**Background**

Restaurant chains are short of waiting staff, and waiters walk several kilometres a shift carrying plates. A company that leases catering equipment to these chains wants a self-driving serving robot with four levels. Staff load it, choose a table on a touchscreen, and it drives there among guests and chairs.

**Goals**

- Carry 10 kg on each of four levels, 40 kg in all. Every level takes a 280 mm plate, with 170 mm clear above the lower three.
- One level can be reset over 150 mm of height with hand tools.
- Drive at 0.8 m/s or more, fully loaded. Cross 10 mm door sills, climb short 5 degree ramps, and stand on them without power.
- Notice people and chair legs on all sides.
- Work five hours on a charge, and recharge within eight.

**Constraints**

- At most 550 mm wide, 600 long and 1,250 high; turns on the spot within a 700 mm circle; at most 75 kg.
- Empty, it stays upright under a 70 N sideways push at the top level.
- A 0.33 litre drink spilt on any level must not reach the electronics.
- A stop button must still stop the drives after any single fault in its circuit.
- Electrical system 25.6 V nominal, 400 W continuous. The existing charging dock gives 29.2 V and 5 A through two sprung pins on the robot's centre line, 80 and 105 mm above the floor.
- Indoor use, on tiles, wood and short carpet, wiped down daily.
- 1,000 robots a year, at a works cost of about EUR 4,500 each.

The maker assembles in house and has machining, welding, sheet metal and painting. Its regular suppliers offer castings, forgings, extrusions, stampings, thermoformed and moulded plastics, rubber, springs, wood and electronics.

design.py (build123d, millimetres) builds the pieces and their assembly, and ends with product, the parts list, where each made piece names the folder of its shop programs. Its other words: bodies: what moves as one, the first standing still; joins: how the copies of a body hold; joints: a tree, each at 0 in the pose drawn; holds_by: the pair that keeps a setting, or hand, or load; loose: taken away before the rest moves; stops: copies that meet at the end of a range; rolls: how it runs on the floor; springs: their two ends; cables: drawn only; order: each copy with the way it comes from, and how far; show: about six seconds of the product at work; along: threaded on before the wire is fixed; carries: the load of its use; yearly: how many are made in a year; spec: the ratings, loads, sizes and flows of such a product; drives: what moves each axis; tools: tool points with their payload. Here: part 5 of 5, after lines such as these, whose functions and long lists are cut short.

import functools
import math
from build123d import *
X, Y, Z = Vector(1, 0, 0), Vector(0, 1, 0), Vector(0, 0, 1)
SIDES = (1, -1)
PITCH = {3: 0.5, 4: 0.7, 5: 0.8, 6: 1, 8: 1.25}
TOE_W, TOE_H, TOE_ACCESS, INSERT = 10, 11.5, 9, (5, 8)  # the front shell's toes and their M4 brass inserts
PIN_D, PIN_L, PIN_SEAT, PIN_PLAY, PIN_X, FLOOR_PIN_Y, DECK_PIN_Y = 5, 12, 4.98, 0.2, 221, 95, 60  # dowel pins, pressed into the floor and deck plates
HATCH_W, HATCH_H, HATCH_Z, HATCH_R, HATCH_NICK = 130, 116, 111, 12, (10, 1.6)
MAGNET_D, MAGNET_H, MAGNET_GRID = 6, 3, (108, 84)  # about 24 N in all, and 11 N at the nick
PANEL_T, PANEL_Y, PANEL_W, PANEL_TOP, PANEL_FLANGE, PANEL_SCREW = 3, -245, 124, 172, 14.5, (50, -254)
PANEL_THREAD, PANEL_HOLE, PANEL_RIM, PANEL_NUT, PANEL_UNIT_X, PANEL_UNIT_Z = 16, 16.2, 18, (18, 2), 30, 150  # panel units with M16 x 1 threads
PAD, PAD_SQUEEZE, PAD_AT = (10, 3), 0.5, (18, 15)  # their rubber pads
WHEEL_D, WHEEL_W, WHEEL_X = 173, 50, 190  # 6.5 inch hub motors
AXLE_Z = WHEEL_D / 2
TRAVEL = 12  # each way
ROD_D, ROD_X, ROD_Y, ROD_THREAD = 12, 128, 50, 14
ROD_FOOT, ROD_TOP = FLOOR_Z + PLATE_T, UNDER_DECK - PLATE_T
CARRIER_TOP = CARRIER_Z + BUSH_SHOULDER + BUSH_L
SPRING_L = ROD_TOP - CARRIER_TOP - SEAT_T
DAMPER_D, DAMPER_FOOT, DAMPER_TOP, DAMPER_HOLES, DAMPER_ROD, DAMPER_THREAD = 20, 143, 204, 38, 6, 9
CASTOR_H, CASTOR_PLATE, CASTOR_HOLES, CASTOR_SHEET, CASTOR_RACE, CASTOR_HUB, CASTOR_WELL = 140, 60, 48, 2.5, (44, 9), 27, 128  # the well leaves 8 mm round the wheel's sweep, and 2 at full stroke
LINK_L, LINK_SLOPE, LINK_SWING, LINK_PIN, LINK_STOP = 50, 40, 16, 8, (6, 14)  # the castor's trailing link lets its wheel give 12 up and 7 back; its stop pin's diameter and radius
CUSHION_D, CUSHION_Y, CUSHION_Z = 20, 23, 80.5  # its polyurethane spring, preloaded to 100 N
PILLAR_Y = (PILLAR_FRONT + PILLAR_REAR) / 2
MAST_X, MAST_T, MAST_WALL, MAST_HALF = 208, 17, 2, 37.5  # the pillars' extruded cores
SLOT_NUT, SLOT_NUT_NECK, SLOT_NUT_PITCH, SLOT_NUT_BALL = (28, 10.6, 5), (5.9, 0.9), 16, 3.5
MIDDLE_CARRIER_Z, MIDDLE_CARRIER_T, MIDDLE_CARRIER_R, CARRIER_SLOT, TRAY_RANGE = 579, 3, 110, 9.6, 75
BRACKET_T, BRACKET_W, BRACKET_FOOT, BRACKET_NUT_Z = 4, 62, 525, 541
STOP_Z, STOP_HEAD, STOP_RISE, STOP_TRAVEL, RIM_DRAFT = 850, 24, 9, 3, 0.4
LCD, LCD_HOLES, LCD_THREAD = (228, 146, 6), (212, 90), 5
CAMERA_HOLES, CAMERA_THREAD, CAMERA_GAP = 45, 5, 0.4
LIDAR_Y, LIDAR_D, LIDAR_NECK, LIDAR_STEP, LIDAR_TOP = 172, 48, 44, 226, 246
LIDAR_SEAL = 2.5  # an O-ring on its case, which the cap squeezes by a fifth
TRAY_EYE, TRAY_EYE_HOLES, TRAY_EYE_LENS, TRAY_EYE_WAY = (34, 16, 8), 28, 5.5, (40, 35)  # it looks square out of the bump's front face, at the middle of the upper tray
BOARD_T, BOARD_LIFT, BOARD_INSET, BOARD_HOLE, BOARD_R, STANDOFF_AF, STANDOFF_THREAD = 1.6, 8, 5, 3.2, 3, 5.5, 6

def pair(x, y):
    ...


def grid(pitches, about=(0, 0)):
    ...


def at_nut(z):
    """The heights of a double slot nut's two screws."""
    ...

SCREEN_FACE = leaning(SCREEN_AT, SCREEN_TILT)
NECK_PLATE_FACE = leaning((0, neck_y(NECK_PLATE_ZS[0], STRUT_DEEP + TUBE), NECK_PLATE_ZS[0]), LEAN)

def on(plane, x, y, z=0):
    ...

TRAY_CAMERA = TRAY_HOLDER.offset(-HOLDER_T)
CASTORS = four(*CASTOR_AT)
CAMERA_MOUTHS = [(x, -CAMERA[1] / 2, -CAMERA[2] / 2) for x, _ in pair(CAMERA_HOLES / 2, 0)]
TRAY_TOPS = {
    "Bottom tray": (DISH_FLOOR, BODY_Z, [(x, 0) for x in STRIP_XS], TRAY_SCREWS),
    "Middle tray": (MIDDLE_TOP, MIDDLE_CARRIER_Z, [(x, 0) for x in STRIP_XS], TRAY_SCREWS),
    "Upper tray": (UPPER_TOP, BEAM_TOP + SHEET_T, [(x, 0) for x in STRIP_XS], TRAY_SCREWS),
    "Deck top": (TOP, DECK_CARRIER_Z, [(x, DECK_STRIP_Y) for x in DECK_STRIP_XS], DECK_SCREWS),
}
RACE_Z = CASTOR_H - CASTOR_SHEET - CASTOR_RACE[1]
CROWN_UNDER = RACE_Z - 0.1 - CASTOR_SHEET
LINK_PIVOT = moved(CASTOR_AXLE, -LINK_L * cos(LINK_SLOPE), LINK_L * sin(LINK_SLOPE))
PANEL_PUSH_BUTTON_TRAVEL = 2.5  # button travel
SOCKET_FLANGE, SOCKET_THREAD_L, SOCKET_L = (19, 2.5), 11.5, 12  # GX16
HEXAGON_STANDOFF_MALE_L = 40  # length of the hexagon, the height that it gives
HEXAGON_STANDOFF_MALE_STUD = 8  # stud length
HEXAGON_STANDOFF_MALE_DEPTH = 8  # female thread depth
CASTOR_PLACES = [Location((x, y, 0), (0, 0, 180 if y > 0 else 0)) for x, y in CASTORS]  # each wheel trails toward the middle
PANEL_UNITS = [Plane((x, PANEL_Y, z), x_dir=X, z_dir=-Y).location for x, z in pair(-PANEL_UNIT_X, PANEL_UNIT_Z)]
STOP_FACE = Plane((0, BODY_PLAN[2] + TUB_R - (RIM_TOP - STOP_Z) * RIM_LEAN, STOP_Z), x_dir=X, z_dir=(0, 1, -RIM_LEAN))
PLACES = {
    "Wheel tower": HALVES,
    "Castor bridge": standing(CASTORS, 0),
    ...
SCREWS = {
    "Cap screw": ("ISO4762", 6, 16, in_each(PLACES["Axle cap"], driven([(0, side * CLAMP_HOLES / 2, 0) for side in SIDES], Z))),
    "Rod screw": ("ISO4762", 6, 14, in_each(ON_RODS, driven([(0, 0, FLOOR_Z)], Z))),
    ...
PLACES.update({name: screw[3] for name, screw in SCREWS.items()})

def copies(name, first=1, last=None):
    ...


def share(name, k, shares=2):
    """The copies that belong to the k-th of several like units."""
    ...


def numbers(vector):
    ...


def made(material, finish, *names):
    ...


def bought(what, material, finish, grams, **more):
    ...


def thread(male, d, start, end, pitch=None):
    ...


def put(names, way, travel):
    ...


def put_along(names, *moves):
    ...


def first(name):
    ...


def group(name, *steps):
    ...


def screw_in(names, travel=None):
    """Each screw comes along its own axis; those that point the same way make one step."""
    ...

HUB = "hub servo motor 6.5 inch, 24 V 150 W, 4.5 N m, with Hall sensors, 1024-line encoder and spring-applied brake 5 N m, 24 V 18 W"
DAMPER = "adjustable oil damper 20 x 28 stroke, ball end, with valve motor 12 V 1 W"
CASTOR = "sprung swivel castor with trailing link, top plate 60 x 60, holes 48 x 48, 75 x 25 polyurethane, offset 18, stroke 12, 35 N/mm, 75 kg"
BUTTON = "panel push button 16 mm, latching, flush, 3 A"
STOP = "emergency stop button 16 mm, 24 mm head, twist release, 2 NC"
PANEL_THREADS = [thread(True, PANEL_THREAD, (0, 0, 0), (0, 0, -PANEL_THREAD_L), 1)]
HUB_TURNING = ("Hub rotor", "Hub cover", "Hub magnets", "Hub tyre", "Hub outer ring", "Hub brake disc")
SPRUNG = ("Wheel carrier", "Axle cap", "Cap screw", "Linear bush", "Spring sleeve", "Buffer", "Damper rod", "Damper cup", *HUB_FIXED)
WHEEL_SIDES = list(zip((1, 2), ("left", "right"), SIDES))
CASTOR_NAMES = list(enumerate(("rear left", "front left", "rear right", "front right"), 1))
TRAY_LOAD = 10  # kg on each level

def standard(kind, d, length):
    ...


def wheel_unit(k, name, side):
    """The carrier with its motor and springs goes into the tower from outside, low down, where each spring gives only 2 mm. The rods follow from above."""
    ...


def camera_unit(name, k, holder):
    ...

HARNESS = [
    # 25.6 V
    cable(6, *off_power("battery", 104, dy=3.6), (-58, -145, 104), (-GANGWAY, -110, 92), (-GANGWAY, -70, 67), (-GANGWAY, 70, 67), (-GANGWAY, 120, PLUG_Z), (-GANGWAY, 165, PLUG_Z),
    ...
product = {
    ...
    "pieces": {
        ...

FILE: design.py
        **made("hardened shaft steel", "ground steel", "Guide rod"),
        **made("spring steel", "spring steel", "Wheel spring"),
        **made("acetal (POM)", "white plastic", "Spring sleeve"),
        **made("aluminium 6061-T6", "aluminium", "Wheel carrier"),
        **made("aluminium 6063-T6", "black anodised aluminium", "Pillar core"),
        **made("aluminium 5052-H32", "aluminium", "Middle carrier", "Fuse cover", "Pod camera holder", "Chin camera holder", "Tray camera holder"),
        **made("brass C260", "nickel", "Dock contact"),
        **made("FR4", "green", "Power board", "Control board"),
        "Hub axle": bought(HUB, "steel", "blackened steel", 170),
        "Hub stator": bought(HUB, "electrical steel", "steel", 790),
        "Hub winding": bought(HUB, "copper", "copper", 380),
        "Hub encoder": bought(HUB, "FR4", "green plastic", 8),
        "Hub magnets": bought(HUB, "neodymium", "nickel", 190),
        "Hub rotor": bought(HUB, "aluminium, with a steel back iron", "black paint", 690),
        "Hub cover": bought(HUB, "aluminium", "black paint", 125),
        "Hub tyre": bought(HUB, "rubber", "black rubber", 510),
        "Hub brake": bought(HUB, "steel", "blackened steel", 590),
        "Hub brake disc": bought(HUB, "steel", "steel", 50),
        "Hub inner ring": bought(HUB, "bearing steel", "ground steel", 13),
        "Hub outer ring": bought(HUB, "bearing steel", "ground steel", 26),
        "Linear bush": bought("linear ball bush 12 x 21 x 57, long, 657 N", "bearing steel", "ground steel", 80),
        "Damper": bought(DAMPER, "aluminium", "black paint", 75),
        "Damper rod": bought(DAMPER, "steel", "chrome", 11),
        "Damper cup": bought("snap-in ball socket for an 8 mm ball, with M6 steel stud", "acetal (POM)", "black plastic", 4, threads=[thread(True, DAMPER_ROD, (0, 0, 0), (0, 0, -DAMPER_THREAD))]),
        "Castor plate": bought(CASTOR, "steel", "black paint", 150),
        "Castor fork": bought(CASTOR, "steel", "black paint", 155),
        "Castor link": bought(CASTOR, "steel", "black paint", 135),
        "Castor spring": bought(CASTOR, "polyurethane", "#c8a02c plastic", 14),
        "Castor wheel": bought(CASTOR, "polyurethane", "black rubber", 95),
        "Battery": bought("LiFePO4 battery pack 25.6 V 30 Ah, 30 A, with protection board, thermistor and charge gauge on CAN", "cells in a plastic case", "blue plastic", 7500),
        "Servo drive": bought("dual servo drive 24 V, 2 x 15 A, 30 A peak, CAN, two stop inputs, two brake outputs 24 V 1 A", "aluminium", "black anodised aluminium", 400),
        "Navigation computer": bought("fanless computer 12 V 20 W, with Ethernet, USB 3 and audio amplifier", "aluminium", "black anodised aluminium", 600),
        "Screen computer": bought("Android computer 12 V 8 W, with Wi-Fi, microphones and USB hub", "aluminium", "black anodised aluminium", 130),
        "Touchscreen": bought("touchscreen 10.1 inch, 1280 x 800, 12 V 4 W", "glass", "#08080a plastic", 330, threads=[thread(False, 3, (x, y, -LCD[2]), (x, y, LCD_THREAD - LCD[2])) for x, y in grid(LCD_HOLES)]),
        "Lidar": bought("lidar 360 degrees, 25 m, 12 V 3 W", "plastic", "#101012 plastic", 190),
        "Depth camera": bought("stereo depth camera, 50 mm baseline, USB 3, 5 V 2 W", "aluminium", "#08080a plastic", 50, threads=[thread(False, 3, mouth, Vector(mouth) + Y * CAMERA_THREAD) for mouth in CAMERA_MOUTHS]),
        "Wide-angle camera": bought("wide-angle camera module, USB, 5 V 1 W", "plastic", "black plastic", 14),
        "Colour camera": bought("colour camera module, USB, 5 V 1 W", "plastic", "#08080a plastic", 14),
        "Tray camera": bought("colour camera module with 120 degree lens, USB, 5 V 1 W", "plastic", "black plastic", 8,
                              threads=[thread(False, 3, (x, y, 0), (x, y, -CAMERA_THREAD)) for x, y in pair(TRAY_EYE_HOLES / 2, 0)]),
        "Projector": bought("floor pattern projector with folding mirror, 12 V 2 W", "aluminium", "#08080a plastic", 18),
        "Dot matrix": bought("LED dot matrix 7.2 inch, 5 V 4 W", "plastic", "black plastic", 70),
        "Speaker": bought("box loudspeaker 8 ohm 3 W", "plastic", "black plastic", 45),
        "Fan": bought("axial fan 40 x 40 x 10, 12 V 1 W, 11 m3/h", "pbt, glass-filled", "black plastic", 17),
        "Corner light": bought("LED neon strip 5 x 5, RGB, 12 V 1 W", "PVC", "#8ff4f4 plastic", 6),
        "Middle light": bought("LED neon strip 5 x 5, RGB, 12 V 1 W, short", "PVC", "#e4f4f4 plastic", 5),
        "Underglow": bought("LED neon strip 5 x 3, blue, 12 V 8 W", "PVC", "#12b4e6 plastic", 35),
        "Power switch": bought(BUTTON, "stainless steel 304", "stainless steel", 13.7, threads=PANEL_THREADS),
        "Power button": bought(BUTTON, "stainless steel 304", "stainless steel", 2.3),
        "Power switch nut": bought(BUTTON, "nickel brass", "nickel", 2.4, threads=[thread(False, PANEL_THREAD, (0, 0, -2), (0, 0, -5), 1)]),
        "Charge socket": bought("GX aviation connector, 16 mm panel socket, 2 pins, 125 V, 7 A", "zinc alloy", "nickel", 12, threads=[thread(True, PANEL_THREAD, (0, 0, 0), (0, 0, SOCKET_THREAD_L), 1)]),
        "Stop switch": bought(STOP, "plastic", "black plastic", 12, threads=PANEL_THREADS),
        "Stop knob": bought(STOP, "plastic", "#c0281e plastic", 4),
        "Panel nut": bought("panel nut M16 x 1", "brass", "nickel", 1.4, threads=[thread(False, PANEL_THREAD, (0, 0, 0), (0, 0, -PANEL_NUT[1]), 1)]),
        "Standoff": bought("brass board standoff M3 x 8, male and female", "brass", "brass", 1.8,
                           threads=[thread(True, 3, (0, 0, 0), (0, 0, -STANDOFF_THREAD)), thread(False, 3, (0, 0, BOARD_LIFT), (0, 0, BOARD_LIFT - STANDOFF_THREAD))]),
        "Slot nut": bought("double T-slot nut for profile, slot 6, 2 x M5, steel, with spring ball", "mild steel", "zinc steel", 10, threads=[thread(False, 5, (x, 0, SLOT_NUT_NECK[1]), (x, 0, -SLOT_NUT[2])) for x in at_nut(0)]),
        "Tray standoff": bought("male-female hexagon standoff M4 x 40 + 8, 7 across flats, brass", "brass", "brass", 14.43,
                                threads=[thread(True, 4, (0, 0, -1.5 * PITCH[4]), (0, 0, -HEXAGON_STANDOFF_MALE_STUD)),
                                         thread(False, 4, (0, 0, HEXAGON_STANDOFF_MALE_L), (0, 0, HEXAGON_STANDOFF_MALE_L - HEXAGON_STANDOFF_MALE_DEPTH))]),
        "Slot plug": bought("rubber sealing plug for profile, slot 6", "rubber EPDM", "black rubber", 1.5),
        "Cable duct": bought("slit cable duct 28 x 15, self-adhesive, cut to length", "PVC", "black plastic", 44),
        "Tray seal": bought("self-adhesive closed-cell EPDM foam strip 4 x 2.2, cut from the roll", "foam", "black rubber", 3),
        "Band seal": bought("self-adhesive closed-cell EPDM foam strip 3 x 2, cut from the roll", "foam", "black rubber", 2),
        "Round glass": bought("cover glass 15 x 1, round, anti-reflective", "glass", "clear", 0.4),
        "Square glass": bought("cover glass 16 x 15 x 1, anti-reflective", "glass", "clear", 0.6),
        "Long glass": bought("cover glass 81 x 15 x 1, anti-reflective", "glass", "clear", 2.9),
        "Window seal": bought("self-adhesive closed-cell foam tape 8 wide, cut from the roll", "foam", "black rubber", 0.1),
        "Strap lining": bought("self-adhesive foam strip 25 x 5 with a slip film, cut from the roll", "foam", "black rubber", 7),
        "Lens hood": bought("self-adhesive foam lens gasket 19 x 19 x 5, bore 10", "foam", "black rubber", 0.2),
        "Lidar seal": {"bought": f"ORING {LIDAR_D}x{LIDAR_SEAL}"},
        "Ring terminal": bought("bare crimp ring terminal M4, 1.5-2.5 mm2", "copper, tinned", "tin", 0.7),
        "Wave washer": {"bought": "DIN137 M4"},
        "Edge guard": bought("rubber edging grommet for 4 mm plate, cut from the roll", "rubber", "black rubber", 3),
        "Side guard": bought("rubber edging grommet for 4 mm plate, cut from the roll, short", "rubber", "black rubber", 2),
        "Shell pin": {"bought": f"ISO2338 {PIN_D}x{PIN_L}"},
        "Battery pad": {"bought": f"FOOT {PAD[0]}x{PAD[1]}"},
        "Shell insert": {"bought": f"INSERT M4x{INSERT[1]}"},
        **{f"{name} nut": {"bought": f"CLINCH M{d}"} for name, d in (("Tower", 6), ("Castor", 6), ("Bracket", 6), ("Neck", 3), ("Module", 3))},
        "Magnet": {"bought": f"MAGNET {MAGNET_D}x{MAGNET_H}"},
        **{name: standard(*screw[:3]) for name, screw in SCREWS.items()},
    },
    "bodies": {
        "chassis": ["Floor plate-1"],
        **{f"{name} carrier": [copy for piece in SPRUNG for copy in share(piece, k)] for k, name, _ in WHEEL_SIDES},
        **{f"{name} wheel": [copy for piece in HUB_TURNING for copy in share(piece, k)] for k, name, _ in WHEEL_SIDES},
        **{f"{name} fork": [f"Castor fork-{k}", f"Castor spring-{k}"] for k, name in CASTOR_NAMES},
        **{f"{name} link": [f"Castor link-{k}"] for k, name in CASTOR_NAMES},
        **{f"{name} castor": [f"Castor wheel-{k}"] for k, name in CASTOR_NAMES},
        "middle tray": ["Middle carrier-1", "Middle shell-1", "Middle tray-1", *copies("Tray bracket"), *copies("Middle rail"), *share("Hanger screw", 1, 3), *copies("Bracket nut"), *copies("Bracket screw"), *copies("Setting screw"),
                        *copies("Slot nut", 5), *copies("Middle light"), *share("Tray screw", 1, 3), *share("Tray strip", 2, 4)],
        "hatch": ["Hatch-1", *copies("Magnet")],
        "stop knob": ["Stop knob-1"],
        "power button": ["Power button-1"],
    },
    "joins": [
        *[[nut, f"{sheet}-{k}", "press"] for name, sheet, count in (("Tower nut", "Wheel tower", 2), ("Castor nut", "Castor bridge", 4), ("Bracket nut", "Tray bracket", 2), ("Neck nut", "Neck plate", 1), ("Module nut", "Deck carrier", 1))
          for k in range(1, count + 1) for nut in share(name, k, count)],
        *[[insert, "Front shell-1", "press"] for insert in copies("Shell insert")],  # melted in, and held by their knurls
        *[[pin, f"{sheet} plate-1", "press"] for k, sheet in ((1, "Floor"), (2, "Deck")) for pin in share("Shell pin", k)],
        *[[strip, f"{tray}-1", "press"] for k, tray in enumerate(TRAY_TOPS, 1) for strip in share("Tray strip", k, 4)],
        *[[plug, f"Pillar core-{k}", "press"] for k in (1, 2) for plug in share("Slot plug", k)],
        *[[f"Post ring-{k}", other, "press"] for k in range(1, 5) for other in (f"Slot post-{k}", "Slot core-1")],
        *[[f"Damper rod-{k}", f"Damper cup-{k}", "snap"] for k in (1, 2)],
        *[[f"Hub axle-{k}", f"Axle cap-{k}", "clamp"] for k in (1, 2)],
        # The tray's brackets and the head frame: MIG fillet welds, stitched on the sheets
        *[[f"Middle rail-{k}", f"Tray bracket-{k}", "weld"] for k in (1, 2)],
        *[["Cross beam-1", rail, "weld"] for rail in copies("Tray rail")],
        *[[f"Neck strut-{k}", other, "weld"] for k in (1, 2) for other in (f"Tray rail-{k}", f"Deck rail-{k}", "Neck plate-1")],
        *[["Upper carrier-1", rail, "weld"] for rail in ["Cross beam-1", *copies("Tray rail")]],
        *[["Deck carrier-1", rail, "weld"] for rail in copies("Deck rail")],
        # Adhesive tape
        *[[f"{piece}-{k}", f"{base}-{k}", "glue"] for k in (1, 2)
          for piece, base in (("Strap lining", "Battery strap"), ("Cable duct", "Pillar core"), ("Window seal", "Pillar core"), ("Lens hood", "Wide-angle camera"), ("Helper spring", "Wheel tower"))],
        *[[piece, "Band-1", "glue"] for piece in ("Band seal-1", "Square glass-1", "Long glass-1", *copies("Round glass"))], ["Lens hood-3", "Tray camera holder-1", "glue"],
        *[[light, shell, "glue"] for k, shell in ((1, "Tub rear-1"), (2, "Upper shell-1")) for light in share("Corner light", k)],
        *[[light, "Middle shell-1", "glue"] for light in copies("Middle light")],
        *[[buffer, f"Wheel carrier-{k}", "glue"] for k in (1, 2) for buffer in share("Buffer", k)],
        *[[pad, f"Battery stop-{k}", "glue"] for k in (1, 2) for pad in share("Battery pad", k)],
        ["Underglow-1", "Skirt-1", "glue"], ["Tray seal-1", "Bottom tray-1", "glue"], ["Touchscreen-1", "Bezel-1", "glue"], ["Bezel-1", "Neck front-1", "glue"],
        # Retaining compound, of the grade that a hand press frees
        *[[bush, f"Wheel carrier-{k}", "glue"] for k in (1, 2) for bush in share("Linear bush", k)],
        # Epoxy
        *[[magnet, "Hatch-1", "glue"] for magnet in copies("Magnet")],
    ],
    "joints": [
        # Below 0 a wheel follows the floor down into a dip
        *[{"name": f"{name} suspension", "type": "slide", "on": "chassis", "moves": f"{name} carrier", "at": [side * ROD_X, 0, AXLE_Z], "axis": [0, 0, 1], "range": [-TRAVEL, TRAVEL]} for _, name, side in WHEEL_SIDES],
        *[{"name": f"{name} wheel", "type": "hinge", "on": f"{name} carrier", "moves": f"{name} wheel", "at": [side * WHEEL_X, 0, AXLE_Z], "axis": [1, 0, 0]} for _, name, side in WHEEL_SIDES],
        *[{"name": f"{name} swivel", "type": "hinge", "on": "chassis", "moves": f"{name} fork", "at": [*CASTORS[k - 1], RACE_Z], "axis": [0, 0, 1]} for k, name in CASTOR_NAMES],
        *[{"name": f"{name} link", "type": "hinge", "on": f"{name} fork", "moves": f"{name} link", "at": numbers(on(Plane(CASTOR_PLACES[k - 1]), *LINK_PIVOT.origin)), "axis": numbers(Plane(CASTOR_PLACES[k - 1]).x_dir),
           "range": [0, LINK_SWING]} for k, name in CASTOR_NAMES],
        *[{"name": f"{name} castor", "type": "hinge", "on": f"{name} link", "moves": f"{name} castor", "at": numbers(PLACES["Castor wheel"][k - 1].position), "axis": [1, 0, 0]} for k, name in CASTOR_NAMES],
        {"name": "tray height", "type": "slide", "on": "chassis", "moves": "middle tray", "at": [MAST_X, PILLAR_Y, BRACKET_NUT_Z], "axis": [0, 0, 1], "range": [-TRAY_RANGE, TRAY_RANGE], "holds_by": ["Tray bracket-1", "Pillar core-1"]},
        {"name": "hatch", "type": "slide", "on": "chassis", "moves": "hatch", "at": [0, PANEL_Y, HATCH_Z], "axis": [0, -1, 0], "range": [0, 60], "loose": True},  # its magnets hold it to the steel panel; it comes right off
        {"name": "stop button", "type": "slide", "on": "chassis", "moves": "stop knob", "at": numbers(STOP_FACE.origin), "axis": numbers(-STOP_FACE.z_dir), "range": [0, STOP_TRAVEL], "holds_by": ["Stop knob-1", "Stop switch-1"]},
        {"name": "power button", "type": "slide", "on": "chassis", "moves": "power button", "at": numbers(PANEL_UNITS[1].position), "axis": [0, 1, 0], "range": [0, PANEL_PUSH_BUTTON_TRAVEL], "holds_by": ["Power button-1", "Power switch-1"]},
    ],
    "stops": [
        *[{"joint": f"{name} suspension", "at": TRAVEL, "between": [f"Spring sleeve-{2 * k}", f"Wheel tower-{k}"]} for k, name, _ in WHEEL_SIDES],
        *[{"joint": f"{name} suspension", "at": -TRAVEL, "between": [f"Buffer-{2 * k}", f"Wheel tower-{k}"]} for k, name, _ in WHEEL_SIDES],
        *[{"joint": f"{name} link", "at": end, "between": [f"Castor link-{k}", f"Castor fork-{k}"]} for k, name in CASTOR_NAMES for end in (0, LINK_SWING)],
        *[{"joint": "tray height", "at": side * TRAY_RANGE, "between": ["Tray bracket-1", "Left liner-1"]} for side in SIDES],
    ],
    "springs": [{"copy": f"Wheel spring-{n}", "from": [f"{name} carrier", numbers(PLACES["Wheel spring"][n - 1].position)], "to": ["chassis", numbers(PLACES["Wheel spring"][n - 1].position + Z * SPRING_L)]}
                for k, name, _ in WHEEL_SIDES for n in (2 * k - 1, 2 * k)]
    + [{"copy": f"Castor spring-{k}", "from": [f"{name} link", numbers(PLACES["Castor spring"][k - 1].position)], "to": [f"{name} fork", numbers(PLACES["Castor spring"][k - 1].position + Z * (CROWN_UNDER - CUSHION_Z))]}
       for k, name in CASTOR_NAMES]
    + [{"copy": f"Helper spring-{k}", "from": ["chassis", [side * ROD_X, 0, ROD_TOP]], "to": [f"{name} carrier", [side * ROD_X, 0, CARRIER_TOP]]} for k, name, side in WHEEL_SIDES],
    "drives": [{"joint": f"{name} wheel", "by": [f"Hub stator-{k}", f"Hub magnets-{k}"], "rated": 4.5, "peak": 12, "speed": 660, "brake": True} for k, name, _ in WHEEL_SIDES],
    "rolls": {"along": [0, -1, 0], "wheels": [[f"{name} wheel", f"Hub tyre-{k}"] for k, name, _ in WHEEL_SIDES] + [[f"{name} castor", f"Castor wheel-{k}"] for k, name in CASTOR_NAMES]},
    "tools": [{"on": f"{tray}-1", "at": [0, strips[0][1], top], "payload_kg": TRAY_LOAD} for tray, (top, _, strips, _) in TRAY_TOPS.items()],
    "carries": [{"on": [f"{tray}-1"], "newtons": 9.8 * TRAY_LOAD} for tray in TRAY_TOPS],

    # Rails. Battery 25.6 V, 30 A fuse. Drive rail 25.6 V, 12.5 A rated and 24.5 A peak, through relays K2 and K3 in series (30 A at 30 V DC each).
    #   System rail 25.6 V, 3.5 A, through relay K1, a slow 5 A fuse and a soft start, which holds the inrush to 2.4 A.
    #   Three 12 V converters of 3 A: navigation (2.5 A), head (2.3 A), control (1.5 A). 3.3 V on the control board; 5 V from the computers' USB ports.
    #   Charge 29.2 V behind the diodes, 5 A, from the dock contacts or the socket, each through a diode and both through a 7.5 A fuse. The control board reads which of the two is live,
    #   and switches the navigation and head converters off while the robot sleeps on charge: 30 Ah at 4.8 A take 6.3 hours. A charger in the socket holds K2 off, whatever the controller does.
    # Battery: its charge, current and temperature reach the control board by CAN (purple lead).
    # Hub motors, with Hall sensors, encoders and brakes: the servo drive, one lead through each axle. It takes CAN from the control board, and slows by regeneration at 1 m/s2, with 6 N m a wheel at most.
    #   Its two brake outputs open the brakes (0.75 A each) and hold them open (0.2 A). They are fed from the drive rail, so the brakes close at rest, after a stop, and whenever that rail fails.
    #   The two hold 116 N, against the 92 N of the loaded robot on 5 degrees. The screen opens them for pushing by hand; with a flat battery it is pushed low down, against them.
    # Power button: K1's coil and both stop loops, through a 1 A fuse. Stop button: each contact has a loop of its own (yellow lead, left pillar), which feeds one relay's coil and one of the drive's stop inputs.
    #   The drive ramps to rest and closes the brakes; a capacitor holds each relay for about 1.5 s, then both cut the drives, and the computers stay on. The second loop also opens the precharge relay K4.
    #   To start, on request only: the drive rail must be dead (else K2 has stuck), K2 charges it through K4, 22 ohm and a resettable fuse (if it jumps, K3 has stuck), and then K3 closes.
    # Damper motors: a DRV8871 each on the control board. Fan and underglow: its two transistors. Tray lights: its four data lines.
    # Tilt sensor: on the control board, which limits speed and braking on slopes.
    # Lidars, both pod cameras and the loudspeakers: the navigation computer, which has a serial lead to the control board and Ethernet to the head (right pillar).
    # Touchscreen, the other seven cameras, projector and dot matrix: the screen computer, whose 12 V come up the left pillar.
    # Each cable is a sheathed bundle of its leads, drawn taut. Its plugs, its slack at the covers and its ties, one every 150 mm, are not drawn
    "cables": HARNESS,
    "order": [
        *[step for side in WHEEL_SIDES for step in wheel_unit(*side)],
        *[group(f"{name} bridge", first(f"Castor bridge-{k}"), put(share("Castor nut", k, 4), Z, 5)) for k, name in CASTOR_NAMES],
        group("panel", first("Service panel-1"), put("Charge socket-1", Y, 15), put("Panel nut-1", -Y, 15), put(["Power switch-1", "Power button-1"], -Y, 40), put("Power switch nut-1", Y, 35)),
        camera_unit("front camera", 1, "Pod camera holder-1"), camera_unit("rear camera", 2, "Pod camera holder-2"), camera_unit("chin camera", 3, "Chin camera holder-1"),
        group("tray camera", first("Tray camera holder-1"), put("Tray camera-1", -TRAY_CAMERA.z_dir, 10), *screw_in(share("Camera screw", 5, 5)), put("Lens hood-3", TRAY_CAMERA.z_dir, 10)),
        group("deck", first("Deck plate-1"), put(share("Shell pin", 2), Z, 10), put(share("Edge guard", 1) + copies("Side guard"), Z, 10), put(copies("Slot post"), Z, 10), *screw_in(share("Post screw", 1)),
              put(copies("Lidar"), -Z, 80), *screw_in("Lidar screw"), put(copies("Lidar seal"), Z, 50), put(["@front camera", "@rear camera"], -Z, 35), *screw_in(copies("Holder screw", 1, 4))),
        *[group(f"battery stop {k}", first(f"Battery stop-{k}"), put(share("Battery pad", k), -Y * side, 5)) for k, side in zip((1, 2), SIDES)],
        *[group(f"strap {k}", first(f"Battery strap-{k}"), put(f"Strap lining-{k}", -Z, 140)) for k in (1, 2)],
        *[group(f"{name} camera", first(f"Wide-angle camera-{k}"), put(f"Lens hood-{k}", X * side, 10)) for k, name, side in WHEEL_SIDES],
        group("front shell", first("Front shell-1"), put(copies("Shell insert"), -Z, 15)),
        group("rear shell", first("Rear shell-1"), put(copies("Dock contact"), Y, 10), *screw_in("Contact screw"), put(copies("Ring terminal"), -Y, 10), put(copies("Wave washer"), -Y, 10), *screw_in("Terminal screw")),
        *[group(f"{name} pillar", first(f"Pillar core-{k}"), put(share("Slot plug", k), -Z, 210), put(share("Slot nut", k, 4), -Z, 70), put(f"Pillar foot-{k}", -X * side, 20), *screw_in(share("Pillar screw", k)),
                put(share("Slot nut", k + 2, 4), Z, 320), put(f"Cable duct-{k}", -X * side, 20), put(f"Window seal-{k}", -X * side, 5)) for k, name, side in WHEEL_SIDES],
        group("bottom tray", first("Bottom tray-1"), put("Tray seal-1", Z, 10)),
        group("neck plate", first("Neck plate-1"), *screw_in("Neck nut", 5)), group("deck carrier", first("Deck carrier-1"), *screw_in("Module nut", 5)),
        group("head frame", first("Cross beam-1"), put(copies("Tray rail", 1, 2), -Y, 20), put(copies("Tray rail", 3, 4), Y, 20), put("Upper carrier-1", Z, 20), put(copies("Neck strut"), Z, 20), put("@neck plate", Y, 20),
              put("@deck carrier", Z, 20), put(copies("Deck rail"), Z, 20)),
        group("upper shell", first("Upper shell-1"), put(["Stop switch-1", "Stop knob-1"], STOP_FACE.z_dir, 35), put("Panel nut-2", -STOP_FACE.z_dir, 30), put(share("Corner light", 2), Z, 10)),
        group("screen", first("Neck front-1"), put("Touchscreen-1", SCREEN_FACE.z_dir, 20), *screw_in("Screen screw"), put("Bezel-1", SCREEN_FACE.z_dir, 10)),
        group("middle shell", first("Middle shell-1"), put(copies("Middle light"), Z, 10)),
        *[group(f"{name} bracket", first(f"Tray bracket-{k}"), *screw_in(share("Bracket nut", k), 5), put(f"Middle rail-{k}", -X * side, 10)) for k, name, side in WHEEL_SIDES],
        group("band", first("Band-1"), put(["Round glass-1", "Square glass-1"], -Y, 10), put(["Round glass-2", "Long glass-1"], Y, 10), put("Band seal-1", Z, 70)),
        group("hatch", first("Hatch-1"), put(copies("Magnet"), Y, 10)),
        # The rolling base, in a fixture that turns it over. All that is screwed to the floor plate goes in before the deck roofs it; the battery stays unplugged
        first("Floor plate-1"), put(share("Shell pin", 1), Z, 10), put(copies("Castor housing"), Z, 20), *screw_in("Housing screw"),
        put(["@left drive", "@right drive"], Z, 150), *screw_in(share("Tower screw", 1, 4)), put(copies("Shell bracket"), Z, 20), *screw_in("Shell bracket screw"),
        put("@battery stop 2", Z, 30), *screw_in(share("Battery screw", 2)), put_along("Battery-1", Y * 3, Z * 150), put(["@strap 1", "@strap 2"], Z, 150), *screw_in("Strap screw"),
        put("@battery stop 1", Y, 30), *screw_in(share("Battery screw", 1)),
        put(share("Standoff", 1), Z, 10), put("Power board-1", Z, 150), *screw_in(share("Board screw", 1)), put("@panel", Z, 150), *screw_in("Panel screw"),
        put("@deck", Z, 190), *screw_in(copies("Tower screw", 5)),
        # The bridges slide over the towers' arms, and the castors go in from below, as they do after cleaning
        *[put(f"@{name} bridge", Y * math.copysign(1, CASTORS[k - 1][1]), 130) for k, name in CASTOR_NAMES], *screw_in("Bridge screw"),
        *[put([f"Castor {piece}-{k}" for piece in ("plate", "fork", "link", "spring", "wheel")], -Z, CASTOR_H) for k, _ in CASTOR_NAMES], *screw_in("Castor screw", CASTOR_H + 10),
        put("Skirt-1", -Z, 50), *screw_in("Skirt screw"), put("@front shell", -Y, 300), *screw_in("Shell screw", 22), put("Underglow-1", -Z, 40),
        put("Cap-1", Z, 80), *screw_in("Cover screw"), put("Slot core-1", Z, 50), *screw_in("Core screw"), put(copies("Post ring"), Z, 50), put(copies("Speaker"), Z, 50), *screw_in("Speaker screw"),
        # Tub and pillars
        put("Body plate-1", Z, 20), *screw_in(share("Post screw", 2)), put(share("Edge guard", 2), Z, 10), *[put([f"Damper-{k}", f"Damper rod-{k}"], Z, 140) for k in (1, 2)], *screw_in("Damper screw", 90),
        put(["@left pillar", "@right pillar"], Z, 20), *screw_in("Foot screw"),
        put("Navigation computer-1", Z, 30), *screw_in("Computer screw"), put("Servo drive-1", Z, 30), *screw_in("Drive screw"), put("Fan-1", Z, 30), *screw_in("Fan screw"),
        put(share("Standoff", 2), Z, 10), put("Control board-1", Z, 30), *screw_in(share("Board screw", 2)),
        put("Tub front-1", -Y, 80), put("Tub rear-1", Y, 160), *screw_in("Tub screw"), put(copies("Tray standoff"), Z, 70), put(share("Corner light", 1), Y, 120),
        put("Left liner-1", -X, 50), put("Right liner-1", X, 50), put("Left pillar cover-1", X, 80), put("Right pillar cover-1", -X, 80), *screw_in("Liner screw", 100),
        put_along("@bottom tray", Z * 100, Y * 550), *screw_in("Bottom tray screw", 80),
        # Head
        put("@head frame", Z, 40), *screw_in("Beam screw", 50), put_along("@upper shell", -Z * 40, Y * 550), *screw_in(share("Hanger screw", 2, 3)),
        put("@chin camera", NECK_PLATE_FACE.z_dir, 60), *screw_in(copies("Holder screw", 5, 6)), put("Screen computer-1", NECK_PLATE_FACE.z_dir, 60), *screw_in("Screen computer screw"),
        put("@tray camera", Z, 40), *screw_in(copies("Module screw", 13, 14)),
        put("Depth camera-4", Z, 30), *screw_in(share("Camera screw", 4, 5)), put(["Colour camera-1", "Projector-1", "Wide-angle camera-3"], Z, 30), put(["@left camera", "@right camera"], Z, 30),
        *screw_in(copies("Module screw", 1, 10)), put("Dot matrix-1", Z, 30), *screw_in(copies("Module screw", 11, 12)),
        put("@screen", -Y, 160), put_along("Neck rear-1", Y * 90, X * 460), *screw_in("Neck screw"),
        put_along("Upper tray-1", Vector(0, 10, 4), Y * 520), *screw_in(share("Tray screw", 2, 3), 60),
        put_along("Deck shell-1", -Z * 20, Y * 420), *screw_in(share("Hanger screw", 3, 3)),
        put("@band", Z, 80), put("Deck top-1", Z, 80), *screw_in(share("Tray screw", 3, 3), 100),
        # Middle tray and strips
        put("@left bracket", -X, 30), put("@right bracket", X, 30), *screw_in("Setting screw"), put_along("Middle carrier-1", Z * 10, Y * 550), *screw_in("Bracket screw"),
        put_along("@middle shell", -Z * 65, Y * 550), *screw_in(share("Hanger screw", 1, 3)), put_along("Middle tray-1", Z * 10, Y * 550), *screw_in(share("Tray screw", 1, 3), 60),
        put(copies("Tray strip"), Z, 10),
        # The battery is plugged in. For service, the rear shell and the stop behind it free the battery; its plug and the blade fuses lie behind the hatch and the fuse cover
        put("@rear shell", Y, 300), *screw_in("Rear screw", 22), put("Fuse cover-1", -Y, 40), *screw_in("Fuse cover screw", 40), put("@hatch", -Y, 60),
    ],
    "show": [
        {"move": {"tray height": TRAY_RANGE * 2 / 3}, "seconds": 0.8},
        {"move": {"tray height": -TRAY_RANGE / 2}, "seconds": 0.8},
        {"light": True, "move": {"rear left swivel": 180, "rear right swivel": -180}, "seconds": 0.7},
        {"move": {"roll": 300}, "seconds": 1.2},
        {"move": {"roll": 380, "front left link": 12, "front right link": 12}, "seconds": 0.3},
        {"move": {"roll": 530, "front left link": 0, "front right link": 0, "left suspension": 10, "right suspension": 10}, "seconds": 0.5},
        {"move": {"roll": 720, "left suspension": 0, "right suspension": 0, "rear left link": 12, "rear right link": 12}, "seconds": 0.6},
        {"move": {"roll": 900, "rear left link": 0, "rear right link": 0, "tray height": -TRAY_RANGE / 2}, "seconds": 0.9},
    ],
    "spec": {"grams": 60000, "size": [480, 544, 1175], "volts": 25.6, "watts": 400},
}
